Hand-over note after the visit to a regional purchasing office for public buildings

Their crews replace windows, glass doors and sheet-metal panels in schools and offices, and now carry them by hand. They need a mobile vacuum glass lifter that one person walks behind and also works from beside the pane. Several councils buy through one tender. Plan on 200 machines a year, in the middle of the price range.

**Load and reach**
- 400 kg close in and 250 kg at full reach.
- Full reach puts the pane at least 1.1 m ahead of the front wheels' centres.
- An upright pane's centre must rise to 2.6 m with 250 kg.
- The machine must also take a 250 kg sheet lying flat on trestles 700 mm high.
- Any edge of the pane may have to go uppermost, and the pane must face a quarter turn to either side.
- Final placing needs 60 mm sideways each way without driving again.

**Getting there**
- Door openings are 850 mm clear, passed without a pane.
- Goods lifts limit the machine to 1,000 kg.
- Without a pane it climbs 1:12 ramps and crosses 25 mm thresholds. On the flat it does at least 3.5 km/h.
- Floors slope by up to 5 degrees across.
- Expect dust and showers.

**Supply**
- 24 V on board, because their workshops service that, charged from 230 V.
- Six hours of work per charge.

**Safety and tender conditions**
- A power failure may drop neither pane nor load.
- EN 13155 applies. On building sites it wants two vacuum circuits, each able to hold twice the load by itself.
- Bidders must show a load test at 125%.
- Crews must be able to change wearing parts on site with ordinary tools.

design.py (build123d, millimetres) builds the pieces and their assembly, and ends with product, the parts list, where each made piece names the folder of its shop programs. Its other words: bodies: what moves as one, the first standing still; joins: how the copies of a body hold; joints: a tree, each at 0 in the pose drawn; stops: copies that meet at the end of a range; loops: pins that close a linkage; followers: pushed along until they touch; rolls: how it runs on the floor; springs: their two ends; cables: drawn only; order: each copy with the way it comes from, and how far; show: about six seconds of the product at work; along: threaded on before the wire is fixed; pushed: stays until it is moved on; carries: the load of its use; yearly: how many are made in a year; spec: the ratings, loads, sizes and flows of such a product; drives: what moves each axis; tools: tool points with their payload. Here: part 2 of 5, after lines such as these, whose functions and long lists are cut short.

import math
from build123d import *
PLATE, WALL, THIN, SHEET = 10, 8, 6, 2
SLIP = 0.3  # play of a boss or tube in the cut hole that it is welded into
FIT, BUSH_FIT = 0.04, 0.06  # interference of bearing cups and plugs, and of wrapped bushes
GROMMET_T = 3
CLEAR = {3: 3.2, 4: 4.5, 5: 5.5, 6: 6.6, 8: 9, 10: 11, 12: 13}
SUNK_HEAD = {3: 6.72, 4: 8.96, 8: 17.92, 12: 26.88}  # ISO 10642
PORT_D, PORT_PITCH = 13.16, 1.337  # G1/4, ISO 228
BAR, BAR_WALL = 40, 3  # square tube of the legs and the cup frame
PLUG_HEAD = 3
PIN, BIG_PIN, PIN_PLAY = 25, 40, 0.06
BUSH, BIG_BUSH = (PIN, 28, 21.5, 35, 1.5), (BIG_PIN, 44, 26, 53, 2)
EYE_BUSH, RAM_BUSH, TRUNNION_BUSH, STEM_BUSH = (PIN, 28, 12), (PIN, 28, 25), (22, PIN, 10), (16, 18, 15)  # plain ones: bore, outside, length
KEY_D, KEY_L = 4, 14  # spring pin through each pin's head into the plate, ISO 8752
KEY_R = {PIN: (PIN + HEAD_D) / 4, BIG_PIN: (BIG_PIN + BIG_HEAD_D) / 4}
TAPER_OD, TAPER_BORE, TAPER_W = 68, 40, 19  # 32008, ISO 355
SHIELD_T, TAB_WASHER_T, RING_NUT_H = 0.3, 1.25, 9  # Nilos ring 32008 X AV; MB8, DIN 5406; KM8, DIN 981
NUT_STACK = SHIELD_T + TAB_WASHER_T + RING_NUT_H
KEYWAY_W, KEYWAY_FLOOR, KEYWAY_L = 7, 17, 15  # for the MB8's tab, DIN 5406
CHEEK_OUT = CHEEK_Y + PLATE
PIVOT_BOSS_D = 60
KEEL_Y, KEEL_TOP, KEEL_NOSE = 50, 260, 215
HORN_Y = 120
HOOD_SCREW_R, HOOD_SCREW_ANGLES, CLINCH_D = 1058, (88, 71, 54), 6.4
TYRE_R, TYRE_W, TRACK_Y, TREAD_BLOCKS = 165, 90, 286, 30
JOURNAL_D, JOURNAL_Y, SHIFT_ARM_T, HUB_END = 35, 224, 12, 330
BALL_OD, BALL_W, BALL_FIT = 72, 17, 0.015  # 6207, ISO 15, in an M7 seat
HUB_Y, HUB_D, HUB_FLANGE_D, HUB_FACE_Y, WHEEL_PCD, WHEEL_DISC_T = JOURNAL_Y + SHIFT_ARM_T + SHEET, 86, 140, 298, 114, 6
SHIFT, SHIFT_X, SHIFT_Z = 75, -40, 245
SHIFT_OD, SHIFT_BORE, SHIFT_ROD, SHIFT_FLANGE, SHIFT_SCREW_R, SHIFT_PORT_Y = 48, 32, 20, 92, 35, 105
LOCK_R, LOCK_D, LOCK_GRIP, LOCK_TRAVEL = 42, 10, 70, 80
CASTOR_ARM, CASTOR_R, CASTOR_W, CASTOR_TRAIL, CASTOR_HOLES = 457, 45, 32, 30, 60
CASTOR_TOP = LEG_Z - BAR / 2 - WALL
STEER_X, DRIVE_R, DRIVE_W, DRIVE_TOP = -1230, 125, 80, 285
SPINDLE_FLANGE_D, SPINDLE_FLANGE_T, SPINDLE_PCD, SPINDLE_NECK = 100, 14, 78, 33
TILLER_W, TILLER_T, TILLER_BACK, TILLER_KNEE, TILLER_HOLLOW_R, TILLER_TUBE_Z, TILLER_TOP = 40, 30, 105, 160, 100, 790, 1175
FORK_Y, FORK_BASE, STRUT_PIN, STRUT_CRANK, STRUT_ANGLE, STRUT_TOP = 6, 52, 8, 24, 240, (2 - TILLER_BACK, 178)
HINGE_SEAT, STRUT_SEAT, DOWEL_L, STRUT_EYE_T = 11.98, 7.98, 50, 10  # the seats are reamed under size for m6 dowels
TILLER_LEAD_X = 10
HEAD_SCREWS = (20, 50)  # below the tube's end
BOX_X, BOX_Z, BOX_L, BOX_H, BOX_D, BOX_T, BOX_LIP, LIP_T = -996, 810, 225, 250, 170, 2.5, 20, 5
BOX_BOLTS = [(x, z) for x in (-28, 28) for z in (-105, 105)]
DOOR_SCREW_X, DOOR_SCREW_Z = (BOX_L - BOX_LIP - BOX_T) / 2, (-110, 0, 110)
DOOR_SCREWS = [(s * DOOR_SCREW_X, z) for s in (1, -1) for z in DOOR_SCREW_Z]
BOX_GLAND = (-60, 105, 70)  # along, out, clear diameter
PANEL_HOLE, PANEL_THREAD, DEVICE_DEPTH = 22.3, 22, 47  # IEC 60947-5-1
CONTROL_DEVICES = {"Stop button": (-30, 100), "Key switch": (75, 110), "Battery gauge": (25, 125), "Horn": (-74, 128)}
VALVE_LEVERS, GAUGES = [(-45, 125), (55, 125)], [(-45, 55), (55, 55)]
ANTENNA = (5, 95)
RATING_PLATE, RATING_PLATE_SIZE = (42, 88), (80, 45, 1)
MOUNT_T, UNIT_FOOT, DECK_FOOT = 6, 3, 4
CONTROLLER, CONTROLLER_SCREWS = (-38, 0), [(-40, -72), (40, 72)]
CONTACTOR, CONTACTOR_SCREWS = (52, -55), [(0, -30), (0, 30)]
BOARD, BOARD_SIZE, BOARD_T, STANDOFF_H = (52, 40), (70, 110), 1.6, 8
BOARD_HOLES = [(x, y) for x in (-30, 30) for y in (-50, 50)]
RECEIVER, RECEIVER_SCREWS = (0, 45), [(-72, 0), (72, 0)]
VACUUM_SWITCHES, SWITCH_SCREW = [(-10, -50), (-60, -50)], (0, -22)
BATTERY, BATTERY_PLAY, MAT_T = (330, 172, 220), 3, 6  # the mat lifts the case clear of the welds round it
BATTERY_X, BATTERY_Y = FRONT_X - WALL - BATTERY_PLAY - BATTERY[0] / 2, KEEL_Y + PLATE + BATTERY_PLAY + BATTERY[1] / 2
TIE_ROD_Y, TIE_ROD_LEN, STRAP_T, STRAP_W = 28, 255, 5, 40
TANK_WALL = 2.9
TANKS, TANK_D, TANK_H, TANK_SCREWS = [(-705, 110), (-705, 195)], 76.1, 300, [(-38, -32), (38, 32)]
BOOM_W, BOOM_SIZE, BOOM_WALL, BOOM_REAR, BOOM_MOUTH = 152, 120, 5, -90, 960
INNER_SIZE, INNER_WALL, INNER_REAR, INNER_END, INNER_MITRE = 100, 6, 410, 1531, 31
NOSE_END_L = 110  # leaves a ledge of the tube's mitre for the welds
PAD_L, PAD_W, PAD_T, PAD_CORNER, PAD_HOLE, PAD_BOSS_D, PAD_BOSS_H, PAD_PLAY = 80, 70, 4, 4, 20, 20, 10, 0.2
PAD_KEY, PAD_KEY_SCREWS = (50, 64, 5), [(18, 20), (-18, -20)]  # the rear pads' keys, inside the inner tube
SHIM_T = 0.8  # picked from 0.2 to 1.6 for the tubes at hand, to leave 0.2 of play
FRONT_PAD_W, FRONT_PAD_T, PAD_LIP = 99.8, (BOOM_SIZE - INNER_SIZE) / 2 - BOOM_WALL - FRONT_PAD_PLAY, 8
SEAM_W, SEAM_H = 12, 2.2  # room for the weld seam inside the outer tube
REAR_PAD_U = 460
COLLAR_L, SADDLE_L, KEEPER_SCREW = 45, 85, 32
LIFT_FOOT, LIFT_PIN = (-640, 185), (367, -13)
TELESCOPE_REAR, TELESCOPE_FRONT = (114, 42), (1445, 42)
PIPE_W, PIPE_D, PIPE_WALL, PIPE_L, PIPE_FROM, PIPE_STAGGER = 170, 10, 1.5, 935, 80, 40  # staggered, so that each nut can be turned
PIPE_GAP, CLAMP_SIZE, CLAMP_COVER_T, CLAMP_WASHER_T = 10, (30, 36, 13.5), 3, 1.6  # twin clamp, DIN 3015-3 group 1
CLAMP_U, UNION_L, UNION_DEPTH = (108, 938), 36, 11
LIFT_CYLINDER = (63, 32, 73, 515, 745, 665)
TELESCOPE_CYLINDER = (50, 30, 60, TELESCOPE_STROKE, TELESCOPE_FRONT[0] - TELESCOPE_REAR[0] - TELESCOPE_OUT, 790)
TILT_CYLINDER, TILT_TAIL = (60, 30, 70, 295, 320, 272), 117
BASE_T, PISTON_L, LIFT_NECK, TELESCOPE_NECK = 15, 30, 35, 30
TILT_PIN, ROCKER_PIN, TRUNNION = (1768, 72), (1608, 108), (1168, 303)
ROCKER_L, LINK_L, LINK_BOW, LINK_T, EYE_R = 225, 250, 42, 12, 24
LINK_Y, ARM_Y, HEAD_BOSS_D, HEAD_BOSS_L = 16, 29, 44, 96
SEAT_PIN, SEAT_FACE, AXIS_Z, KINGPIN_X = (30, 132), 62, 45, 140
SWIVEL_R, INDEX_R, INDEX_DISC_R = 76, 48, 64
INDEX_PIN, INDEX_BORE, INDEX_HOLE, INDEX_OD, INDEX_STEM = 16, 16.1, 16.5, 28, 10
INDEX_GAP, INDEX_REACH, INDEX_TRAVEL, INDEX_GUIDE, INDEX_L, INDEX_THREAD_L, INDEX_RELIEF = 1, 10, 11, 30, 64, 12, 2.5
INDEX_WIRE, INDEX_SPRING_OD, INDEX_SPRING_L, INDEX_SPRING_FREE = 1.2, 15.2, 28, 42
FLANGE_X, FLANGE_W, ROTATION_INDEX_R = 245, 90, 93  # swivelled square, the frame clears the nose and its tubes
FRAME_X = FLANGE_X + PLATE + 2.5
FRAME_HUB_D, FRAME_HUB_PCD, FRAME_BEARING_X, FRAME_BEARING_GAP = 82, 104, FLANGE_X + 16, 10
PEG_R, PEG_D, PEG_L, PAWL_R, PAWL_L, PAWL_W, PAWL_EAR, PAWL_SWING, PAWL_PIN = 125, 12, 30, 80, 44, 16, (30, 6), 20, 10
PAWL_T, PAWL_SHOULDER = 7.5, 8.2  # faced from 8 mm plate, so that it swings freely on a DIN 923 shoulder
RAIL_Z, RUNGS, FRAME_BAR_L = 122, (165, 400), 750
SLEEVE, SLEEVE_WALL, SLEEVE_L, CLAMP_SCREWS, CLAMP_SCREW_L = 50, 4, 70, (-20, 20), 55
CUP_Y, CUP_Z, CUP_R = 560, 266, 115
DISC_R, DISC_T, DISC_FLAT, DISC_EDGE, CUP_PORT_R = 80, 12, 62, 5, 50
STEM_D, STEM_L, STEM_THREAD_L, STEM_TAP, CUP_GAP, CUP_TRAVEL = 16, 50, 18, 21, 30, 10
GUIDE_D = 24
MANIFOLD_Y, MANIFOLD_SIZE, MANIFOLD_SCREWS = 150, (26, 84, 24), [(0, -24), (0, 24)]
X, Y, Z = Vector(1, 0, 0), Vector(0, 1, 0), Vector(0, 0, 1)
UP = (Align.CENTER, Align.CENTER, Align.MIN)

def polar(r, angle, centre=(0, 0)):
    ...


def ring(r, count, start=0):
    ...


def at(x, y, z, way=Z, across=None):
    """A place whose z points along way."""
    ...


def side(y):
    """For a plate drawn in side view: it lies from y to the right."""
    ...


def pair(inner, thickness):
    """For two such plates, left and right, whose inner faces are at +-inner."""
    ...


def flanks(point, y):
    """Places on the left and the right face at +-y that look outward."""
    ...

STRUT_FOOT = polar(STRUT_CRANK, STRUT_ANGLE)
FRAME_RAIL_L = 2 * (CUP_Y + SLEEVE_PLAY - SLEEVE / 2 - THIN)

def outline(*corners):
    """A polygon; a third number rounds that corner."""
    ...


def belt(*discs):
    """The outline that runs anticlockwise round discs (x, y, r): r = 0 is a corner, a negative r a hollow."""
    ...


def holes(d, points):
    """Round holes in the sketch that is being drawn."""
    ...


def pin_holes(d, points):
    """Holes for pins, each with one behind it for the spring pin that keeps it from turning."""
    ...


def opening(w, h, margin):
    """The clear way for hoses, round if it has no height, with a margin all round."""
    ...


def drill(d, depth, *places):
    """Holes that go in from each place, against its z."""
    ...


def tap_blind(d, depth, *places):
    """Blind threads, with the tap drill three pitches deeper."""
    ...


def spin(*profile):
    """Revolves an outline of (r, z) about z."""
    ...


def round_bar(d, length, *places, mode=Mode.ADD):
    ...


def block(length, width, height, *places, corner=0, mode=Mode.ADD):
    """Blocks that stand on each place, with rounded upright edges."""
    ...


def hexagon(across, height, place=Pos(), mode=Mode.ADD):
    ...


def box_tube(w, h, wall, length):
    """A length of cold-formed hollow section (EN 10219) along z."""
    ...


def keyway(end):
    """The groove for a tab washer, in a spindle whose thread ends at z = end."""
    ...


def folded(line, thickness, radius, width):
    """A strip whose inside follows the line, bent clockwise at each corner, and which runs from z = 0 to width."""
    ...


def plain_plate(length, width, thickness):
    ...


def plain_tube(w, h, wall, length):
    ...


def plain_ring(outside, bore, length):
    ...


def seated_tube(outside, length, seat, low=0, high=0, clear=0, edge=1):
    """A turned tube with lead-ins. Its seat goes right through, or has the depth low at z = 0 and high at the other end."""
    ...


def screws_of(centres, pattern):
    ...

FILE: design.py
def box_end(d, points):
    with BuildPart() as part:
        with BuildSketch():
            add(outline((-BOX_L / 2, 0, 2 * BOX_T), (BOX_L / 2, 0, 2 * BOX_T), (BOX_L / 2, BOX_D), (-BOX_L / 2, BOX_D)))
            holes(d, points)
        extrude(amount=BOX_T)
    return part.part


def make_box_bottom():
    return box_end(BOX_GLAND[2] + 2 * GROMMET_T, [BOX_GLAND])


def make_control_top():
    return box_end(PANEL_HOLE, CONTROL_DEVICES.values())


def make_valve_top():
    return box_end(PANEL_HOLE, [*VALVE_LEVERS, *GAUGES, ANTENNA])


def make_box_lip():
    with BuildPart() as part:
        with BuildSketch():
            Rectangle(BOX_LIP - BOX_T - SLIP, BOX_H - SLIP)
            holes(5, [(0, z) for z in DOOR_SCREW_Z])
        extrude(amount=LIP_T)
    return part.part


def make_box_door():
    with BuildPart() as part:
        with BuildSketch():
            RectangleRounded(BOX_L - 2, BOX_H + 2 * BOX_T, 4)
            holes(CLEAR[5], DOOR_SCREWS)
        extrude(amount=SHEET)
    return part.part


def make_rating_plate():
    with BuildPart() as part:
        block(*RATING_PLATE_SIZE, corner=3)
    return part.part


def mounting_plate(tapped):
    with BuildPart() as part:
        with BuildSketch():
            RectangleRounded(BOX_L - 2 * BOX_LIP - 4, BOX_H - 10, 5)
            holes(CLEAR[8], BOX_BOLTS)
            for d, points in tapped.items():
                holes(d, points)
        extrude(amount=MOUNT_T)
    return part.part


def make_control_mount():
    return mounting_plate({5: screws_of([CONTROLLER], CONTROLLER_SCREWS) + screws_of([CONTACTOR], CONTACTOR_SCREWS), 3: screws_of([BOARD], BOARD_HOLES)})


def make_valve_mount():
    return mounting_plate({5: screws_of([RECEIVER], RECEIVER_SCREWS) + screws_of(VACUUM_SWITCHES, [SWITCH_SCREW])})


def make_vacuum_board():
    with BuildPart() as part:
        with BuildSketch():
            Rectangle(*BOARD_SIZE)
            holes(CLEAR[3], BOARD_HOLES)
        extrude(amount=BOARD_T)
    return part.part


# ---------------------------------------------------------------- under the hood
STRAP_Y = BATTERY_Y + BATTERY[1] / 2 + BATTERY_PLAY
STRAP_LINE = [(-STRAP_Y, -35), (-STRAP_Y, 0), (STRAP_Y, 0), (STRAP_Y, -35)]


def make_battery_strap():
    with BuildPart() as part:
        folded(STRAP_LINE, STRAP_T, STRAP_T, STRAP_W)
        drill(CLEAR[8], STRAP_T, *[at(s * TIE_ROD_Y, STRAP_T, STRAP_W / 2, Y) for s in (1, -1)])
    return part.part


def make_battery_chock():
    return plain_plate(120, 30, WALL)


MAT_SIZE = (BATTERY[0] - 12, BATTERY[1] - 12)


def make_battery_mat():  # self-adhesive
    return plain_plate(*MAT_SIZE, MAT_T)


def make_tank_shell():
    return plain_ring(TANK_D, TANK_D - 2 * TANK_WALL, TANK_H)


def make_tank_foot():
    with BuildPart() as part:
        with BuildSketch():
            RectangleRounded(96, 84, 8)
            holes(CLEAR[6], TANK_SCREWS)
        extrude(amount=THIN)
    return part.part


TANK_PORTS, TANK_SWITCH = [(0, -16), (0, 16)], (22, 8)


def make_tank_lid():
    with BuildPart() as part:
        with BuildSketch():
            Circle(TANK_D / 2)
            holes(PORT_D, [*TANK_PORTS, TANK_SWITCH])
        extrude(amount=WALL)
    return part.part


# ---------------------------------------------------------------- booms
def tube_faces(size):
    """The four faces of a square tube along z; each looks outward, with its x along the tube."""
    return [Rot(0, 0, 90 * k) * at(size / 2, 0, 0, X, Z) for k in range(4)]


PAD_HOLES = [(0, -PAD_HOLE), (0, PAD_HOLE)]


def make_outer_boom():
    """Ends inside the collar, which leaves a pocket for the front pads' lips."""
    return plain_tube(BOOM_SIZE, BOOM_SIZE, BOOM_WALL, BOOM_MOUTH - PAD_LIP - BOOM_REAR)


END_LUG, END_LUG_T = 16, 6
END_LUG_MID = BOOM_SIZE / 2 - BOOM_WALL - END_LUG / 2
END_LUGS = [(s * END_LUG_MID, t * END_LUG_MID) for s in (1, -1) for t in (1, -1)]


def make_end_lug():
    """Welded into a corner of the outer tube's rear end; the rear pads pass between the four."""
    with BuildPart() as part:
        block(END_LUG, END_LUG, END_LUG_T, corner=BOOM_WALL + 1)
        round_bar(5, END_LUG_T, mode=Mode.SUBTRACT)
    return part.part


def make_boom_end():
    """With it off, the rear pads slide out backwards."""
    with BuildPart() as part:
        block(BOOM_SIZE - 1, BOOM_SIZE - 1, BOOM_WALL, corner=2 * BOOM_WALL)
        drill(CLEAR[5], BOOM_WALL, *[Pos(x, y, BOOM_WALL) for x, y in END_LUGS])
    return part.part


def make_pivot_plate():
    top = BOOM_W + 35
    with BuildPart() as part:
        with BuildSketch():
            add(belt((0, 0, 98), (TELESCOPE_REAR[0] + 6, 12, 25), (TELESCOPE_REAR[0] + 16, top, 12), (BOOM_REAR + 12, top, 12)))
            pin_holes(BIG_PIN, [(0, 0)])
            pin_holes(PIN, [TELESCOPE_REAR])
            holes(6, [(CLAMP_U[0], PIPE_W)])
        extrude(amount=PLATE)
    return part.part


def make_lift_plate():
    with BuildPart() as part:
        with BuildSketch():
            add(belt((*LIFT_PIN, 33), (465, 122, 20), (432, 228, 20), (362, 292, 27), (322, 228, 18), (325, 120, 18)))
            pin_holes(PIN, [LIFT_PIN])
        extrude(amount=PLATE)
    return part.part


def keeper_threads():
    tap_blind(5, 12, *[at(COLLAR_L / 2, s * KEEPER_SCREW, PLATE / 2, X) for s in (1, -1)])


def make_collar_strap():
    with BuildPart() as part:
        block(COLLAR_L, BOOM_SIZE, PLATE)
        keeper_threads()
    return part.part


def make_collar_side():
    with BuildPart() as part:
        with BuildSketch():
            Rectangle(COLLAR_L, BOOM_SIZE + 2 * PLATE)
            holes(6, [(CLAMP_U[1] - BOOM_MOUTH + COLLAR_L / 2, PIPE_W - BOOM_W)])
        extrude(amount=PLATE)
        keeper_threads()
    return part.part


def make_collar_saddle():
    with BuildPart() as part:
        extrude(outline((0, -50), (0, 50), (-SADDLE_L, 50, 10), (-SADDLE_L, -50, 10)), amount=PLATE)
    return part.part


COLLAR_MID = (BOOM_SIZE + PLATE) / 2
KEEPER_SCREWS = [(KEEPER_SCREW, COLLAR_MID), (COLLAR_MID, KEEPER_SCREW), (COLLAR_MID, -KEEPER_SCREW), (KEEPER_SCREW, -COLLAR_MID)]


def make_pad_keeper():
    """Half a frame on the collar's face. With it off, the front pads slide out of the mouth."""
    outer, inner, seam = BOOM_SIZE / 2 + PLATE, INNER_SIZE / 2 + 1.5, 0.5
    with BuildPart() as part:
        with BuildSketch():
            add(outline((seam, -outer), (outer, -outer, 3), (outer, outer, 3), (seam, outer), (seam, inner), (inner, inner, 10), (inner, -inner, 10), (seam, -inner)))
            holes(CLEAR[5], KEEPER_SCREWS)
        extrude(amount=THIN)
    return part.part


def make_boom_pipe():
    return plain_ring(PIPE_D, PIPE_D - 2 * PIPE_WALL, PIPE_L)


def make_pad_shim():
    with BuildPart() as part:
        with BuildSketch():
            RectangleRounded(PAD_L, PAD_W, PAD_CORNER)
            holes(PAD_BOSS_D, PAD_HOLES)
        extrude(amount=SHIM_T)
    return part.part


LIP_L, LIP_H = PAD_LIP - PAD_PLAY, FRONT_PAD_T + BOOM_WALL - PAD_PLAY
LIP_END, LIP_RELIEF = BOOM_SIZE / 2 - PAD_PLAY, 10


def make_front_pad():
    """Slides on z = 0. Its lip takes the drag: inward on the tube's end, outward on the keepers. Each lip fills one corner of the collar and holds the next pad sideways."""
    with BuildPart() as part:
        block(PAD_L, FRONT_PAD_W, FRONT_PAD_T)
        block(LIP_L, FRONT_PAD_W / 2 + LIP_END, LIP_H, Pos((PAD_L - LIP_L) / 2, (LIP_END - FRONT_PAD_W / 2) / 2))
        block(PAD_L, SEAM_W, LIP_H, Pos(0, 0, FRONT_PAD_T - SEAM_H), mode=Mode.SUBTRACT)
        round_bar(LIP_RELIEF, FRONT_PAD_T, Pos(PAD_L / 2 - LIP_L - LIP_RELIEF / 2, FRONT_PAD_W / 2), mode=Mode.SUBTRACT)
    return part.part


def make_rear_pad():
    """The bosses of its key sit in its two holes."""
    with BuildPart() as part:
        block(PAD_L, PAD_W, PAD_T, corner=PAD_CORNER)
        round_bar(PAD_BOSS_D, PAD_T, *[Pos(x, y) for x, y in PAD_HOLES], mode=Mode.SUBTRACT)
        block(PAD_L, SEAM_W, SEAM_H, Pos(0, 0, PAD_T - SEAM_H), mode=Mode.SUBTRACT)
    return part.part


def make_pad_key():
    """Lies against the inner tube's inside at z = 0. Two bosses pass through the wall into the pad and take the drag."""
    with BuildPart() as part:
        block(*PAD_KEY, Pos(0, 0, -PAD_KEY[2]), corner=PAD_CORNER)
        round_bar(PAD_BOSS_D - PAD_PLAY, PAD_BOSS_H, *[Pos(x, y) for x, y in PAD_HOLES])
        block(PAD_KEY[0], SEAM_W, SEAM_H, Pos(0, 0, -SEAM_H), mode=Mode.SUBTRACT)
        drill(CLEAR[5], PAD_KEY[2], *[Pos(x, y) for x, y in PAD_KEY_SCREWS])
    return part.part


def make_inner_boom():
    length = INNER_END - INNER_REAR
    with BuildPart() as part:
        box_tube(INNER_SIZE, INNER_SIZE, INNER_WALL, length + INNER_SIZE)
        split(bisect_by=Plane((0, 0, length), z_dir=(-math.sin(math.radians(INNER_MITRE)), 0, math.cos(math.radians(INNER_MITRE)))), keep=Keep.BOTTOM)
        drill(PAD_BOSS_D, INNER_WALL, *[face * Pos(REAR_PAD_U - INNER_REAR, y) for face in tube_faces(INNER_SIZE) for _, y in PAD_HOLES])
        drill(5, INNER_WALL, *[face * Pos(REAR_PAD_U - INNER_REAR + x, y) for face in tube_faces(INNER_SIZE) for x, y in PAD_KEY_SCREWS])
    return part.part


def make_nose_end():
    """Closes the inner boom's mitre, and keeps the tube square when a swivelled pane twists the nose."""
    with BuildPart() as part:
        block(NOSE_END_L, INNER_SIZE, THIN)
    return part.part


def make_nose_plate():
    u, w = TRUNNION
    with BuildPart() as part:
        with BuildSketch():
            add(belt((*TILT_PIN, 45), (1488, w + 12, 20), (u - 65, w + 17, 15), (u - 65, w - 17, 15), (1462, w - 47, -15), (1462, 92, -15), (*TELESCOPE_FRONT, 30)))
            pin_holes(PIN, [TILT_PIN, ROCKER_PIN, TELESCOPE_FRONT])
            holes(PIN, [TRUNNION])
        extrude(amount=PLATE)
    return part.part


# ---------------------------------------------------------------- tilt linkage, swivel and rotation
def make_head_boss():
    return seated_tube(HEAD_BOSS_D, HEAD_BOSS_L, BUSH[1])


def make_rocker_arm():
    with BuildPart() as part:
        with BuildSketch():
            add(belt((0, 0, 32), (ROCKER_L, 0, EYE_R)))
            holes(HEAD_BOSS_D + SLIP, [(0, 0)])
            pin_holes(PIN, [(ROCKER_L, 0)])
        extrude(amount=LINK_T)
    return part.part


def make_curved_link():
    with BuildPart() as part:
        with BuildSketch():
            with BuildLine(mode=Mode.PRIVATE) as middle:
                ThreePointArc((0, 0), (LINK_L / 2, LINK_BOW), (LINK_L, 0))
            SlotArc(middle.edge(), 2 * EYE_R)
            holes(EYE_BUSH[1], [(0, 0), (LINK_L, 0)])
        extrude(amount=LINK_T)
    return part.part


def make_link_tie():
    return plain_plate(60, 2 * LINK_Y, LINK_T)


SWIVEL_SPAN = BOOM_SIZE + 2 * PLATE  # so that the kingpin can be a second pivot pin
SEAT_LOW, SEAT_HIGH = AXIS_Z - SWIVEL_SPAN / 2, AXIS_Z + SWIVEL_SPAN / 2
SEAT_FRONT = SEAT_FACE + LINK_T


def make_seat_cheek():
    with BuildPart() as part:
        with BuildSketch():
            add(belt((0, 0, 33), (SEAT_FACE, SEAT_LOW, 0), (SEAT_FACE, SEAT_HIGH, 0), (*SEAT_PIN, EYE_R + 2)))
            holes(HEAD_BOSS_D + SLIP, [(0, 0)])
            pin_holes(PIN, [SEAT_PIN])
        extrude(amount=LINK_T)
    return part.part


def make_seat_face():
    return plain_plate(BOOM_SIZE, SWIVEL_SPAN, LINK_T)


def swivel_plate(lock):
    back = SEAT_FRONT - KINGPIN_X
    with BuildPart() as part:
        with BuildSketch():
            add(belt((back, -BOOM_SIZE / 2, 0), (0, 0, SWIVEL_R), (back, BOOM_SIZE / 2, 0)))
            holes(BIG_PIN, [(0, 0)])
            if lock:
                holes(KEY_D, [(-KEY_R[BIG_PIN], 0)])
                holes(INDEX_OD + SLIP, [(-INDEX_R, 0)])
        extrude(amount=PLATE)
    return part.part


def make_upper_swivel_plate():
    return swivel_plate(True)


def make_lower_swivel_plate():
    return swivel_plate(False)


def make_index_disc():
    """Its shoulders meet the seat's face at a quarter turn each way."""
    stop, front = KINGPIN_X - SEAT_FRONT, FLANGE_X - KINGPIN_X
    with BuildPart() as part:
        with BuildSketch():
            add(belt((25, -stop, 0), (45, -stop, 0), (front, -FLANGE_W / 2, 0), (front, FLANGE_W / 2, 0), (45, stop, 0), (25, stop, 0), (0, 0, INDEX_DISC_R)))
            holes(PIVOT_BOSS_D + SLIP, [(0, 0)])
            holes(INDEX_HOLE, [polar(INDEX_R, angle) for angle in range(90, 271, 45)])
        extrude(amount=PLATE)
    return part.part


def make_swivel_flange():
    half = FLANGE_W / 2
    with BuildPart() as part:
        with BuildSketch():
            add(belt((-half, -CHEEK_OUT, 0), (0, -PAWL_R, 14), (half, -CHEEK_OUT, 0), (half, CHEEK_OUT, 0), (0, ROTATION_INDEX_R, 24), (-half, CHEEK_OUT, 0)))
            holes(TAPER_BORE + SLIP, [(0, 0)])
            holes(INDEX_OD + SLIP, [(0, ROTATION_INDEX_R)])
            holes(8, [(0, -PAWL_R)])
        extrude(amount=PLATE)
    return part.part


def make_stop_pawl():
    (out, r), swing, half = PAWL_EAR, math.radians(PAWL_SWING), PAWL_W / 2
    up = (PAWL_R - CHEEK_OUT - r - out * math.sin(swing)) / math.cos(swing)
    with BuildPart() as part:
        with BuildSketch():
            add(belt((0, -PAWL_L, half), (half + 10, -18, -10), (out, up, r), (-out, up, r), (-half - 10, -18, -10)))
            holes(PAWL_PIN + 0.2, [(0, 0)])
        extrude(amount=PAWL_T)
    return part.part


def make_stop_peg():
    with BuildPart() as part:
        round_bar(PEG_D, PEG_L)
    return part.part


INDEX_CEILING = INDEX_GUIDE + INDEX_SPRING_L


def make_index_sleeve():
    """Stands on its nose. With the knob off, pin and spring come out through an index hole."""
    r, b, s = INDEX_OD / 2, INDEX_BORE / 2, (INDEX_STEM + SLIP) / 2
    with BuildPart() as part:
        spin((b, 0), (r - 1, 0), (r, 1), (r, INDEX_L - 1), (r - 1, INDEX_L), (s, INDEX_L), (s, INDEX_CEILING), (b, INDEX_CEILING))
    return part.part


def make_index_pin():
    r, s, shoulder, top = (INDEX_PIN - PIN_PLAY) / 2, INDEX_STEM / 2, INDEX_CEILING - INDEX_TRAVEL, INDEX_L + INDEX_THREAD_L
    with BuildPart() as part:
        spin((0, -INDEX_REACH), (r - 1, -INDEX_REACH), (r, 1 - INDEX_REACH), (r, INDEX_GUIDE), (s + 1, INDEX_GUIDE), (s + 1, shoulder), (s, shoulder), (s, INDEX_L),
             (3.1, INDEX_L), (3.1, INDEX_L + INDEX_RELIEF), (4, INDEX_L + INDEX_RELIEF), (4, top - 1), (3, top), (0, top))
    return part.part


def make_index_spring():
    return plain_ring(INDEX_SPRING_OD, INDEX_SPRING_OD - 2 * INDEX_WIRE, INDEX_SPRING_L)


FRAME_BEARINGS_END = FRAME_BEARING_X + 2 * TAPER_W + FRAME_BEARING_GAP


def make_rotation_spindle():
    r, seat, end = TAPER_BORE / 2, FRAME_BEARING_X - SHIELD_T - FLANGE_X, FRAME_BEARINGS_END + NUT_STACK + 3 - FLANGE_X
    with BuildPart() as part:
        spin((0, 0), (r - 1, 0), (r, 1), (r, PLATE), (26, PLATE), (26, seat), (r, seat), (r, end - 1), (r - 1, end), (0, end))
        keyway(end)
    return part.part


def make_frame_hub():
    r, f, s, length = FRAME_HUB_D / 2, FRAME_HUB_PCD / 2 + 11, (TAPER_OD - FIT) / 2, FRAME_BEARINGS_END - FRAME_X
    low = FRAME_BEARING_X + TAPER_W - FRAME_X
    with BuildPart() as part:
        spin((s + 0.5, 0), (r - 1, 0), (r, 1), (r, PLATE), (f - 0.5, PLATE), (f, PLATE + 0.5), (f, 2 * PLATE - 0.5), (f - 0.5, 2 * PLATE), (r, 2 * PLATE),
             (r, length - 1), (r - 1, length), (s + 0.5, length), (s, length - 0.5), (s, low + FRAME_BEARING_GAP), (s - 4, low + FRAME_BEARING_GAP), (s - 4, low), (s, low), (s, 0.5))
        drill(CLEAR[8], PLATE, *[Pos(x, y, 2 * PLATE) for x, y in ring(FRAME_HUB_PCD / 2, 6)])
    return part.part


# ---------------------------------------------------------------- cup frame
def make_frame_plate():
    with BuildPart() as part:
        with BuildSketch():
            RectangleRounded(2 * RUNGS[0] + BAR - 10, 2 * RAIL_Z + BAR - 10, 8)
            Circle((FRAME_HUB_D + SLIP) / 2, mode=Mode.SUBTRACT)
            holes(8, ring(FRAME_HUB_PCD / 2, 6))
            holes(INDEX_HOLE, ring(ROTATION_INDEX_R, 8))
            holes(PEG_D + SLIP, [(0, PEG_R)])
            holes(CLEAR[8], [(s * 110, t * 75) for s in (1, -1) for t in (1, -1)])
            holes(5, screws_of([(s * MANIFOLD_Y, 0) for s in (1, -1)], MANIFOLD_SCREWS))
        extrude(amount=PLATE)
    return part.part


def make_frame_rail():
    return plain_tube(BAR, BAR, BAR_WALL, FRAME_RAIL_L)


def make_frame_rung():
    length = 2 * RAIL_Z - BAR
    with BuildPart() as part:
        box_tube(BAR, BAR, BAR_WALL, length)
        drill(10, BAR, at(0, BAR / 2, length / 2, Y))
    return part.part


def make_rail_end():
    with BuildPart() as part:
        block(SLEEVE + 10, SLEEVE_L + 24, THIN, corner=6)
    return part.part


def make_frame_sleeve():
    with BuildPart() as part:
        box_tube(SLEEVE, SLEEVE, SLEEVE_WALL, SLEEVE_L)
        drill(CLEAR[8], SLEEVE_WALL, *[at(0, SLEEVE / 2, SLEEVE_L / 2 + z, Y) for z in CLAMP_SCREWS])
    return part.part


def make_clamp_pad():
    with BuildPart() as part:
        with BuildSketch():
            RectangleRounded(22, SLEEVE_L - 8, 4)
            holes(8, [(0, z) for z in CLAMP_SCREWS])
        extrude(amount=WALL)
    return part.part


def cup_bar(length, stems):
    with BuildPart() as part:
        box_tube(BAR, BAR, BAR_WALL, length)
        drill(GUIDE_D + SLIP, BAR, *[at(BAR / 2, 0, z, X) for z in stems])
    return part.part


def make_cross_bar():
    """The clamp screws pass its outer wall, which pegs it, and press its inner wall against the sleeve."""
    with BuildPart() as part:
        add(cup_bar(FRAME_BAR_L, [FRAME_BAR_L / 2 + z for z in (-CUP_Z, CUP_Z)]))
        drill(CLEAR[8], BAR_WALL, *[at(0, BAR / 2, FRAME_BAR_L / 2 + s * RAIL_Z + z, Y) for s in (1, -1) for z in CLAMP_SCREWS])
    return part.part


def make_middle_arm():
    foot = RAIL_Z + BAR / 2
    return cup_bar(FRAME_BAR_L / 2 - foot, [CUP_Z - foot])


def make_stem_guide():
    """Welded through the bar. In its two lined bushes the stem slides even when the cup's edge is pushed."""
    return seated_tube(GUIDE_D, BAR, STEM_BUSH[1], edge=0.5)


def make_arm_gusset():
    with BuildPart() as part:
        extrude(outline((0, 0), (45, 0), (45, 6), (6, 45), (0, 45)), amount=THIN)
    return part.part


def make_cup_disc():
    boss = CUP_GAP - CUP_TRAVEL
    with BuildPart() as part:
        spin((0, -boss), (10, -boss), (10.5, 0.5 - boss), (10.5, 0), (DISC_FLAT, 0), (DISC_R, DISC_EDGE), (DISC_R, DISC_T), (0, DISC_T))
        tap_blind(12, STEM_TAP, at(0, 0, -boss, -Z))
        drill(PORT_D, DISC_T, Pos(CUP_PORT_R, 0, DISC_T))
    return part.part


# With the pane on the ribs, a cup seals at a radius of 110 or more: 2,660 N at the alarm's -70 kPa.
# At a friction of 0.5 the six hold twice the rated 400 kg upright, and either circuit alone still holds it.
SEAL_T, SEAL_LIP, SEAL_R, RIB_RADII, RIB_H = 5, 15, 110, (28, 70, 97), 4
BEAD_R, BEAD_BACK = 70, DISC_T  # the rubber closes round the disc's rim


def make_cup_seal():
    """Vulcanised onto the primed disc, whose face is z = 0."""
    edge = DISC_EDGE - DISC_T
    bead = edge - DISC_EDGE * (DISC_R - BEAD_R) / (DISC_R - DISC_FLAT)
    with BuildPart() as part:
        spin((0, 0), (DISC_R, 0), (DISC_R, edge), (BEAD_R, bead), (BEAD_R + 1, -BEAD_BACK), (DISC_R + 3, -BEAD_BACK + 1), (DISC_R + 7, -2), (SEAL_R - 5, 1), (SEAL_R + 1, 6),
             (CUP_R, SEAL_LIP - 1.5), (CUP_R - 1, SEAL_LIP), (SEAL_R, SEAL_T + RIB_H), (SEAL_R - 6, SEAL_T), (0, SEAL_T))
        for r in RIB_RADII:  # the pane rests on the ribs, and the air passes between them
            for angle in (5, 125, 245):
                with BuildSketch(Plane(Rot(0, 0, angle) * Location(Plane.XZ))) as rib:
                    add(outline((r - 3, SEAL_T), (r + 3, SEAL_T), (r + 2, SEAL_T + RIB_H), (r - 2, SEAL_T + RIB_H)))
                revolve(rib.sketch, Axis.Z, 110)
        drill(14, SEAL_T, Pos(CUP_PORT_R, 0, SEAL_T))
    return part.part


SPRING_OD, SPRING_WIRE, SPRING_FREE = 29, 3, 35


def make_cup_spring():
    return plain_ring(SPRING_OD, SPRING_OD - 2 * SPRING_WIRE, CUP_GAP)


# ---------------------------------------------------------------- standard parts
CAP_HEADS = {3: (5.5, 3, 2.5), 6: (10, 6, 5), 8: (13, 8, 6), 10: (16, 10, 8)}  # ISO 4762: diameter, height, socket
BUTTON_HEADS = {4: (7.6, 2.2, 2.5), 5: (9.5, 2.75, 3), 6: (10.5, 3.3, 4), 8: (14, 4.4, 5)}  # ISO 7380
HEXAGONS = {6: (10, 4), 8: (13, 5.3), 10: (16, 6.4), 12: (18, 7.5)}  # ISO 4017: across flats, height


def cap_screw(d, length):
    head, height, socket = CAP_HEADS[d]
    with BuildPart() as part:
        spin((0, -length), (d / 2, -length), (d / 2, 0), (head / 2, 0), (head / 2, height), (0, height))
        hexagon(socket, height / 2, Pos(0, 0, height / 2), Mode.SUBTRACT)
    return part.part


def button_screw(d, length):
    head, height, socket = BUTTON_HEADS[d]
    with BuildPart() as part:
        spin((0, -length), (d / 2, -length), (d / 2, 0), (head / 2, 0), (head / 2, 0.15 * height), (0.43 * head, 0.5 * height), (0.65 * socket, height), (0, height))
        hexagon(socket, 0.6 * height, Pos(0, 0, 0.4 * height), Mode.SUBTRACT)
    return part.part


def sunk_screw(d, length):
    head = SUNK_HEAD[d]
    with BuildPart() as part:
        spin((0, -length), (d / 2, -length), (d / 2, (d - head) / 2), (head / 2, 0), (0, 0))
        hexagon(0.6 * d, 0.4 * d, Pos(0, 0, -0.4 * d), Mode.SUBTRACT)
    return part.part


def hex_bolt(d, length):
    with BuildPart() as part:
        hexagon(*HEXAGONS[d])
        round_bar(d, length, Pos(0, 0, -length))
    return part.part


def nut(d, across, height):
    with BuildPart() as part:
        hexagon(across, height)
        round_bar(d, height, mode=Mode.SUBTRACT)
    return part.part


def make_clinch_nut():
    with BuildPart() as part:
        spin((2.5, -0.9), (CLINCH_D / 2, -0.9), (CLINCH_D / 2, 0), (4.35, 0), (4.35, 2), (2.5, 2))
    return part.part


def dowel(d, length, over=0.012):
    with BuildPart() as part:
        round_bar(d + over, length)
        chamfer(part.edges().filter_by(GeomType.CIRCLE), d / 10)
    return part.part


def shoulder_screw(head, height, d, length, thread, thread_length):
    with BuildPart() as part:
        spin((0, -length - thread_length), (thread / 2, -length - thread_length), (thread / 2, -length), ((d - PIN_PLAY) / 2, -length), ((d - PIN_PLAY) / 2, 0),
             (head / 2, 0), (head / 2, height - 1), (head / 2 - 1, height), (0, height))
        hexagon(d / 2, height - 1, Pos(0, 0, 1), Mode.SUBTRACT)
    return part.part


def flanged_bush(bore, outside, length, flange, thickness):
    """The flange lies on z = 0."""
    r = (outside + BUSH_FIT) / 2
    with BuildPart() as part:
        spin((bore / 2, thickness - length), (r, thickness - length), (r, 0), (flange / 2, 0), (flange / 2, thickness), (bore / 2, thickness))
    return part.part


def plain_bush(bore, outside, length):
    return plain_ring(outside + BUSH_FIT, bore, length)


def make_taper_cup():
    with BuildPart() as part:
        spin((28.3, 0), (TAPER_OD / 2, 0), (TAPER_OD / 2, 14.5), (31.9, 14.5))
    return part.part


def make_taper_cone():
    with BuildPart() as part:
        spin((TAPER_BORE / 2, 0), (24, 0), (24, 2), (28.75, 2), (32.2, 16), (26.5, 16), (26.5, TAPER_W), (TAPER_BORE / 2, TAPER_W))
    return part.part


def make_ring_nut():
    with BuildPart() as part:
        spin((TAPER_BORE / 2, 0), (25, 0), (29, 2.3), (29, RING_NUT_H), (TAPER_BORE / 2, RING_NUT_H))
        block(6, 6, RING_NUT_H, *[Pos(x, y) for x, y in ring(29.5, 4)], mode=Mode.SUBTRACT)
    return part.part


def make_bearing_shield():
    """Clamped on the cone's back at z = 0; its edge runs on the cup."""
    t, cup = SHIELD_T, 14.55 - TAPER_W
    with BuildPart() as part:
        spin((TAPER_BORE / 2, 0), (27, 0), (32.7, -2), (32.7, cup), (32.7 + t, cup), (32.7 + t, t - 2), (27, t), (TAPER_BORE / 2, t))
    return part.part


def make_tab_washer():
    """Its inner tab lies in the keyway, and one outer tab is bent into a slot of the nut."""
    t = TAB_WASHER_T
    with BuildPart() as part:
        spin((TAPER_BORE / 2, 0), (25, 0), (31, 2.6), (31, 2.6 + t), (25, t), (TAPER_BORE / 2, t))
        block(8, 8, 5, *[Rot(0, 0, 360 * (k + 0.5) / 13) * Pos(29, 0) for k in range(13)], mode=Mode.SUBTRACT)
        block(3, KEYWAY_W - 1, t, Pos(KEYWAY_FLOOR + 2, 0))
        block(t, 5.6, 6, Pos(27.5, 0, 1.5))
    return part.part


def make_spring_pin():  # its slit is left off
    return plain_ring(KEY_D + FIT, 2.4, KEY_L)


BALL_TRACK = [(27, 4), (30.5, 7), (30.5, BALL_W - 7), (27, BALL_W - 4)]  # the row of balls as a ridge on the inner ring


def make_ball_outer():
    with BuildPart() as part:
        spin((27.05, 1), (31, 1), (31, 0), (BALL_OD / 2, 0), (BALL_OD / 2, BALL_W), (31, BALL_W), (31, BALL_W - 1), (27.05, BALL_W - 1),
             *[(r + 0.05, z) for r, z in BALL_TRACK[::-1]])
    return part.part


def make_ball_inner():
    with BuildPart() as part:
        spin((JOURNAL_D / 2, 0), (23.5, 0), (23.5, 1), (27, 1), *BALL_TRACK, (27, BALL_W - 1), (23.5, BALL_W - 1), (23.5, BALL_W), (JOURNAL_D / 2, BALL_W))
    return part.part


def make_tube_plug():
    with BuildPart() as part:
        block(BAR, BAR, PLUG_HEAD, corner=2 * BAR_WALL)
        block(BAR - 2 * BAR_WALL + FIT, BAR - 2 * BAR_WALL + FIT, 12, Pos(0, 0, -12), corner=BAR_WALL)
        block(BAR - 10, BAR - 10, 12, Pos(0, 0, -12), corner=1, mode=Mode.SUBTRACT)
    return part.part


def grommet(wall, w, h=0):  # the far lip is left off
    """The flange lies on z = 0."""
    with BuildPart() as part:
        extrude(opening(w, h, GROMMET_T + FIT), amount=-wall - 2)
        extrude(opening(w, h, GROMMET_T + 4), amount=2)
        extrude(opening(w, h, 0), amount=wall + 2, both=True, mode=Mode.SUBTRACT)
    return part.part


def make_lock_pin():  # ring folded down, ball left off
    tip = -LOCK_GRIP - 9.5
    with BuildPart() as part:
        spin((0, tip), (4, tip), (LOCK_D / 2, tip + 2), (LOCK_D / 2, 0), (7, 0), (7, 3), (0, 3))
        block(5, LOCK_D, 10, Pos(0, 0, 3), corner=1)
        with Locations((0, 11.5, 10)):
            Torus(11.5, 1)
    return part.part


KNOB_TAP = 14.5


def make_index_knob():
    """DIN 319, 32 across; its flat lies on z = 0."""
    with BuildPart() as part:
        with Locations((0, 0, 13)):
            Sphere(16)
        split(bisect_by=Plane.XY)
        round_bar(8, KNOB_TAP, mode=Mode.SUBTRACT)
    return part.part


ELBOW_REACH, ELBOW_H, ELBOW_THREAD_L = 23.5, 15.5, 7


def make_elbow():
    with BuildPart() as part:
        round_bar(PORT_D, ELBOW_THREAD_L, Pos(0, 0, -ELBOW_THREAD_L))
        hexagon(16, 5.5)
        round_bar(15, 17.5, Pos(0, 0, 5.5))
        round_bar(14, ELBOW_REACH, at(0, 0, ELBOW_H, X))
        round_bar(5.6, ELBOW_THREAD_L + ELBOW_H, Pos(0, 0, -ELBOW_THREAD_L), mode=Mode.SUBTRACT)
        round_bar(8.1, ELBOW_REACH, at(0, 0, ELBOW_H, X), mode=Mode.SUBTRACT)
    return part.part

def make_pipe_union():
    """The pipe's end lies at z = 0, and the hose or tube joins at the top."""
    with BuildPart() as part:
        round_bar(14, UNION_L, Pos(0, 0, -UNION_DEPTH))
        for z, height in ((-UNION_DEPTH, 13), (4, 6), (12, 13)):
            hexagon(19, height, Pos(0, 0, z))
        round_bar(PIPE_D - FIT, UNION_DEPTH, Pos(0, 0, -UNION_DEPTH), mode=Mode.SUBTRACT)
        round_bar(6, UNION_L, mode=Mode.SUBTRACT)
    return part.part


LUG_T, LUG_L = 0.8, 15


def make_earth_lug():
    with BuildPart() as part:
        with BuildSketch():
            add(belt((0, 0, 5), (2, LUG_L, 0), (-2, LUG_L, 0)))
            holes(5.3, [(0, 0)])
        extrude(amount=LUG_T)
        round_bar(4, 6, at(0, LUG_L - 6, 2, Y))
    return part.part


def make_pipe_clamp():
    """One half; the pipes lie in its top."""
    length, _, height = CLAMP_SIZE
    with BuildPart() as part:
        block(*CLAMP_SIZE, corner=3)
        drill(PIPE_D, length, *[at(length / 2, s * PIPE_GAP, height, X) for s in (1, -1)])
        round_bar(CLEAR[6], height, mode=Mode.SUBTRACT)
    return part.part


def make_clamp_cover():
    with BuildPart() as part:
        block(CLAMP_SIZE[0], CLAMP_SIZE[1] - 2, CLAMP_COVER_T, corner=3)
        round_bar(CLEAR[6], CLAMP_COVER_T, mode=Mode.SUBTRACT)
    return part.part


def make_standoff():
    with BuildPart() as part:
        hexagon(5.5, STANDOFF_H)
        round_bar(3, MOUNT_T - 1, Pos(0, 0, 1 - MOUNT_T))
        drill(3, 6, Pos(0, 0, STANDOFF_H))
    return part.part


# ---------------------------------------------------------------- cylinders: along x from the rear pin, which lies along y
def port_faces(sizes, rear, facing):
    """The faces of a barrel's two ports; the x of each points to the other."""
    return [at(*(X * x + facing * (sizes[2] / 2 + 8)), facing, X * s) for x, s in ((rear + BASE_T + 25, 1), (sizes[5] - 30, -1))]


PORTS = {"Lift": port_faces(LIFT_CYLINDER, LIFT_NECK, -Z), "Telescope": port_faces(TELESCOPE_CYLINDER, TELESCOPE_NECK, Y), "Tilt": port_faces(TILT_CYLINDER, -TILT_TAIL, Z)}
BANJO_L, BANJO_H = 42, 18
EYE_WIDTHS = {"Lift barrel": 2 * KEEL_Y - 1, "Lift rod": BOOM_SIZE - 1, "Telescope barrel": BOOM_SIZE - 1, "Telescope rod": INNER_SIZE - 1, "Tilt rod": 2 * LINK_Y - 1}


def make_banjo():
    with BuildPart() as part:
        round_bar(PORT_D, 9, Pos(0, 0, -9))
        round_bar(20, BANJO_H)
        hexagon(19, 6, Pos(0, 0, BANJO_H))
        round_bar(10, BANJO_L / 2, at(0, 0, BANJO_H / 2, X))
        round_bar(16, BANJO_L - 16, at(16, 0, BANJO_H / 2, X))
    return part.part


def barrel(sizes, rear, ports):
    """Adds a barrel whose base begins at x = rear."""
    bore, rod, outside, stroke, _, gland = sizes
    round_bar(outside, gland - rear, at(rear, 0, 0, X))
    round_bar(22, 14, *[port * Pos(0, 0, -14) for port in ports])
    drill(PORT_D, 11, *ports)
    round_bar(bore, stroke + PISTON_L, at(rear + BASE_T, 0, 0, X), mode=Mode.SUBTRACT)
    round_bar(rod + 0.1, gland - rear - BASE_T, at(rear + BASE_T, 0, 0, X), mode=Mode.SUBTRACT)


def eye(x, d, width, bore=RAM_BUSH[1]):
    round_bar(d, width, at(x, -width / 2, 0, Y))
    round_bar(bore, width, at(x, -width / 2, 0, Y), mode=Mode.SUBTRACT)


def piston_rod(sizes, rear, eye_d, eye_w):
    """Drawn closed."""
    bore, rod, _, _, closed, _ = sizes
    with BuildPart() as part:
        round_bar(bore - 0.2, PISTON_L, at(rear + BASE_T, 0, 0, X))
        round_bar(rod, closed - rear - BASE_T - 15, at(rear + BASE_T, 0, 0, X))
        eye(closed, eye_d, eye_w)
    return part.part


HOLDING_VALVE = Pos(LIFT_NECK + BASE_T + 25, 0, 62)  # its outer face


def make_lift_barrel():
    """The holding valve's test port opens into the barrel, so that the overload switch feels the load at all times."""
    with BuildPart() as part:
        block(30, 50, 30, Pos(25, 0, -15))
        block(50, 44, 36, HOLDING_VALVE * Pos(0, 0, -36), corner=3)
        round_bar(18, 16, HOLDING_VALVE * at(25, 0, -12, X))  # emergency lowering screw
        barrel(LIFT_CYLINDER, LIFT_NECK, [*PORTS["Lift"], HOLDING_VALVE])
        eye(0, 50, EYE_WIDTHS["Lift barrel"])
    return part.part


def make_lift_rod():
    return piston_rod(LIFT_CYLINDER, LIFT_NECK, 44, EYE_WIDTHS["Lift rod"])


def make_telescope_barrel():
    with BuildPart() as part:
        block(24, 36, 30, Pos(22, 0, -15))
        barrel(TELESCOPE_CYLINDER, TELESCOPE_NECK, PORTS["Telescope"])
        eye(0, 44, EYE_WIDTHS["Telescope barrel"])
    return part.part


def make_telescope_rod():
    return piston_rod(TELESCOPE_CYLINDER, TELESCOPE_NECK, 44, EYE_WIDTHS["Telescope rod"])


TRUNNION_Y, TRUNNION_THREAD, TRUNNION_TAP = INNER_SIZE / 2 - 0.5, 16, 17


def make_tilt_barrel():
    with BuildPart() as part:
        block(50, 80, 2 * TRUNNION_Y, at(0, -TRUNNION_Y, 0, Y), corner=8)
        barrel(TILT_CYLINDER, -TILT_TAIL, PORTS["Tilt"])
        drill(TRUNNION_THREAD, TRUNNION_TAP, *flanks((0, 0), TRUNNION_Y))
    return part.part


def make_tilt_rod():
    return piston_rod(TILT_CYLINDER, -TILT_TAIL, 2 * EYE_R, EYE_WIDTHS["Tilt rod"])


SHIFT_HALF = HORN_Y + PLATE
SHIFT_PORTS = [at(0, 2.5 - SHIFT_OD / 2, s * SHIFT_PORT_Y, -Y, -X) for s in (-1, 1)]


def make_shift_barrel():  # along z, about its middle
    with BuildPart() as part:
        round_bar(SHIFT_FLANGE, WALL, Pos(0, 0, -SHIFT_HALF - WALL))
        round_bar(SHIFT_OD, 2 * SHIFT_HALF, Pos(0, 0, -SHIFT_HALF))
        drill(CLEAR[8], WALL, *[Pos(x, y, -SHIFT_HALF) for x, y in ring(SHIFT_SCREW_R, 4, 45)])
        Cylinder(SHIFT_BORE / 2, 2 * SHIFT + PISTON_L, mode=Mode.SUBTRACT)
        Cylinder((SHIFT_ROD + 0.1) / 2, 2 * (SHIFT_HALF + WALL), mode=Mode.SUBTRACT)
        round_bar(22, 5, *SHIFT_PORTS, mode=Mode.SUBTRACT)
        drill(PORT_D, 10, *SHIFT_PORTS)
    return part.part


def make_shift_rod():  # at half stroke
    with BuildPart() as part:
        Cylinder((SHIFT_BORE - 0.2) / 2, PISTON_L)
        Cylinder(SHIFT_ROD / 2, 2 * JOURNAL_Y)
        drill(8, 20, Pos(0, 0, JOURNAL_Y), at(0, 0, -JOURNAL_Y, -Z))
    return part.part


STRUT_L, STRUT_STROKE, STRUT_SPARE = math.dist(STRUT_FOOT, STRUT_TOP), 55, 4


def make_strut_barrel():
    with BuildPart() as part:
        round_bar(22, 110, at(STRUT_L - 122, 0, 0, X))
        block(12, 8, 8, Pos(STRUT_L - 10, 0, -4))
        round_bar(18, STRUT_STROKE + 8, at(STRUT_L - 110 - STRUT_SPARE, 0, 0, X), mode=Mode.SUBTRACT)
        round_bar(10.1, 12, at(STRUT_L - 122, 0, 0, X), mode=Mode.SUBTRACT)
        eye(STRUT_L, 16, STRUT_EYE_T, STRUT_PIN + 0.1)
    return part.part


def make_strut_rod():
    with BuildPart() as part:
        round_bar(10, STRUT_L - 112, at(5, 0, 0, X))
        round_bar(17.8, 8, at(STRUT_L - 110, 0, 0, X))
        eye(0, 16, STRUT_EYE_T, STRUT_PIN + 0.1)
    return part.part


# ---------------------------------------------------------------- wheels; their axles lie along z
RIM_R = 88


def make_front_tyre():
    half = TYRE_W / 2
    with BuildPart() as part:
        spin((RIM_R, 10 - half), (RIM_R + 20, -half, 25), (TYRE_R, 6 - half, 26), (TYRE_R, half - 6, 26), (RIM_R + 20, half, 25), (RIM_R, half - 10))
        with Locations(*[Pos(0, 0, s * (half - 4)) for s in (1, -1)]):
            Torus(TYRE_R - 28, 2.5)
        with Locations(*[Rot(0, 0, 360 * (k + s / 2) / TREAD_BLOCKS) * Pos(TYRE_R + 2, 0, 8 - s * (half + 16)) for k in range(TREAD_BLOCKS) for s in (0, 1)]):
            Box(24, 12, half, align=UP, mode=Mode.SUBTRACT)
    return part.part


def make_front_rim():
    half, face = TYRE_W / 2 - 10, HUB_FACE_Y - TRACK_Y
    with BuildPart() as part:
        spin((HUB_D / 2 + 0.2, face), (RIM_R - 5, face), (RIM_R - 4, -half), (RIM_R, -half), (RIM_R, half), (RIM_R - 4, half), (RIM_R - 12, face + WHEEL_DISC_T), (HUB_D / 2 + 0.2, face + WHEEL_DISC_T))
        drill(CLEAR[10], WHEEL_DISC_T, *[Pos(x, y, face + WHEEL_DISC_T) for x, y in ring(WHEEL_PCD / 2, 6)])
        drill(14, WHEEL_DISC_T, *[Pos(x, y, face + WHEEL_DISC_T) for x, y in ring(RIM_R - 21, 6, 30)])
    return part.part


DRIVE_TERMINALS = [Pos(x, -DRIVE_W / 2 - 73, 88) for x in (-6, 12, 27)]


def make_drive_housing():
    """Gearbox on the left, hub, and the plate on top; about the wheel's centre, z up."""
    top = DRIVE_TOP - DRIVE_R
    with BuildPart() as part:
        with BuildSketch(Plane(side(DRIVE_W / 2 + 48))) as gearbox:
            add(belt((0, 0, 62), (50, top - 15, 10), (-50, top - 15, 10)))
        extrude(gearbox.sketch, amount=44)
        round_bar(150, DRIVE_W + 4, at(0, -DRIVE_W / 2, 0, Y))
        block(160, 150, 18, Pos(-10, 15, top - 18), corner=20)
        drill(CLEAR[12], 18, *[Pos(-74, 15 + s * 59, top) for s in (1, -1)])
        round_bar(56, 6, at(0, DRIVE_W / 2 + 48, 82, Y))
        round_bar(136, 36, at(0, -DRIVE_W / 2 - 55, 0, -Y))
        round_bar(112, 22, at(0, -DRIVE_W / 2 - 91, 0, -Y))
        round_bar(60, 56, at(0, -DRIVE_W / 2, 0, -Y))
        block(50, 36, 26, Pos(10, -DRIVE_W / 2 - 73, 62), corner=4)
        drill(8, 16, *[Pos(x, y, top) for x, y in ring(SPINDLE_PCD / 2, 6)])
        drill(9, 3, *[at(x, -DRIVE_W / 2 - 113, z, -Y) for x, z in [(0, 0), *ring(45, 4, 45)]])
    return part.part


def make_drive_stator():
    return plain_ring(128, 60, 55)


def make_drive_terminal():
    with BuildPart() as part:
        hexagon(11, 7)
        round_bar(6, 16)
    return part.part


def make_terminal_boot():
    with BuildPart() as part:
        spin((0, 0), (9, 0), (8, 22, 5), (0, 22))
    return part.part


def make_drive_end_cap():
    with BuildPart() as part:
        spin((0, 0), (45, 0), (43, 14, 6), (0, 14))
    return part.part


def make_drive_rim():
    half = DRIVE_W / 2
    with BuildPart() as part:
        spin((75.1, 12 - half), (92, 12 - half), (94, -half), (100, -half), (100, half), (94, half), (92, half - 12), (75.1, half - 12))
    return part.part


def make_drive_tyre():
    half = DRIVE_W / 2
    with BuildPart() as part:
        spin((100, -half), (DRIVE_R, 2 - half, 8), (DRIVE_R, half - 2, 8), (100, half))
        with Locations(*[Rot(0, 0, 20 * k + 10 * s + 5) * Pos(DRIVE_R + 1, 0, 0) * Rot(30 + 120 * s, 0, 0) * Pos(0, 0, 4) for k in range(18) for s in (0, 1)]):
            Box(8, 4, 60, align=UP, mode=Mode.SUBTRACT)
    return part.part


def make_castor_plate():
    with BuildPart() as part:
        block(78, 78, 3, Pos(0, 0, -3), corner=8)
        round_bar(56, 7, Pos(0, 0, -10))
        drill(CLEAR[6], 3, *[Pos(x, y) for x, y in ring(CASTOR_HOLES / math.sqrt(2), 4, 45)])
    return part.part


def make_castor_fork():
    axle = (-CASTOR_TRAIL, CASTOR_R - CASTOR_TOP)
    with BuildPart() as part:
        round_bar(58, 12, Pos(0, 0, -22.1))
        for place in pair(CASTOR_W / 2 + 2, 3):
            with BuildSketch(Plane(place)) as cheek:
                add(belt((*axle, 13), (20, -20, 0), (-20, -20, 0)))
            extrude(cheek.sketch, amount=3)
        round_bar(10, CASTOR_W + 18, at(axle[0], -CASTOR_W / 2 - 9, axle[1], Y))
    return part.part


def make_castor_wheel():
    half = CASTOR_W / 2
    with BuildPart() as part:
        spin((5.05, -half - 1.5), (14, -half - 1.5), (16, 4 - half), (30, 4 - half), (32, -half), (CASTOR_R, -half, 9), (CASTOR_R, half, 9), (32, half), (30, half - 4), (16, half - 4), (14, half + 1.5), (5.05, half + 1.5))
    return part.part


# ---------------------------------------------------------------- tiller head and remote
def make_tiller_head():
    """Stands on the tube's end."""
    with BuildPart() as part:
        for z, x, depth, width in ((0, 0, 46, 40), (30, -8, 62, 84), (90, -16, 76, 122), (150, -17, 76, 112)):
            with BuildSketch(Plane.XY.offset(z)):
                with Locations((x, 0)):
                    RectangleRounded(depth, width, 15)
        loft(ruled=True)
        for s in (1, -1):
            with BuildLine() as grip:
                FilletPolyline((-12, s * 20, 28), (-20, s * 160, 52), (-20, s * 176, 135), (-20, s * 30, 135), radius=36)
            with BuildSketch(Plane(grip.wire() @ 0, z_dir=grip.wire() % 0)) as section:
                Circle(14)
            sweep(section.sketch, grip.wire())
        block(TILLER_W - 2 * BAR_WALL - 0.6, TILLER_T - 2 * BAR_WALL - 0.6, 65, Pos(0.3, 0, -65), corner=4)
        drill(6, 14, *[at(TILLER_W / 2 - BAR_WALL, 0, -down, X) for down in HEAD_SCREWS])
    return part.part


def make_tiller_grommet():
    with BuildPart() as part:
        block(TILLER_W - 2 * BAR_WALL + FIT, TILLER_T - 2 * BAR_WALL + FIT, 10, Pos(0, 0, -10), corner=BAR_WALL)
        block(TILLER_W - 2, TILLER_T - 2, 2, corner=5)
        drill(7.2, 12, Pos(TILLER_LEAD_X, 0, 2))
    return part.part


def make_throttle():
    with BuildPart() as part:
        block(62, 100, 26, Pos(-17, 0, 150), corner=14)
        for s in (1, -1):
            with BuildSketch(Plane(at(-17, s * 50, 170, Y * s))) as wing:
                Ellipse(40, 13, rotation=-s * 20)
                Circle(19)
            extrude(wing.sketch, amount=26)
    return part.part


def make_belly_switch():
    with BuildPart() as part:
        block(78, 96, 34, Pos(-17, 0, 176), corner=26)
        fillet(part.edges().group_by(Axis.Z)[-1], 22)
    return part.part


REMOTE, REMOTE_SIZE = (-1195, 192), (135, 160, 48)
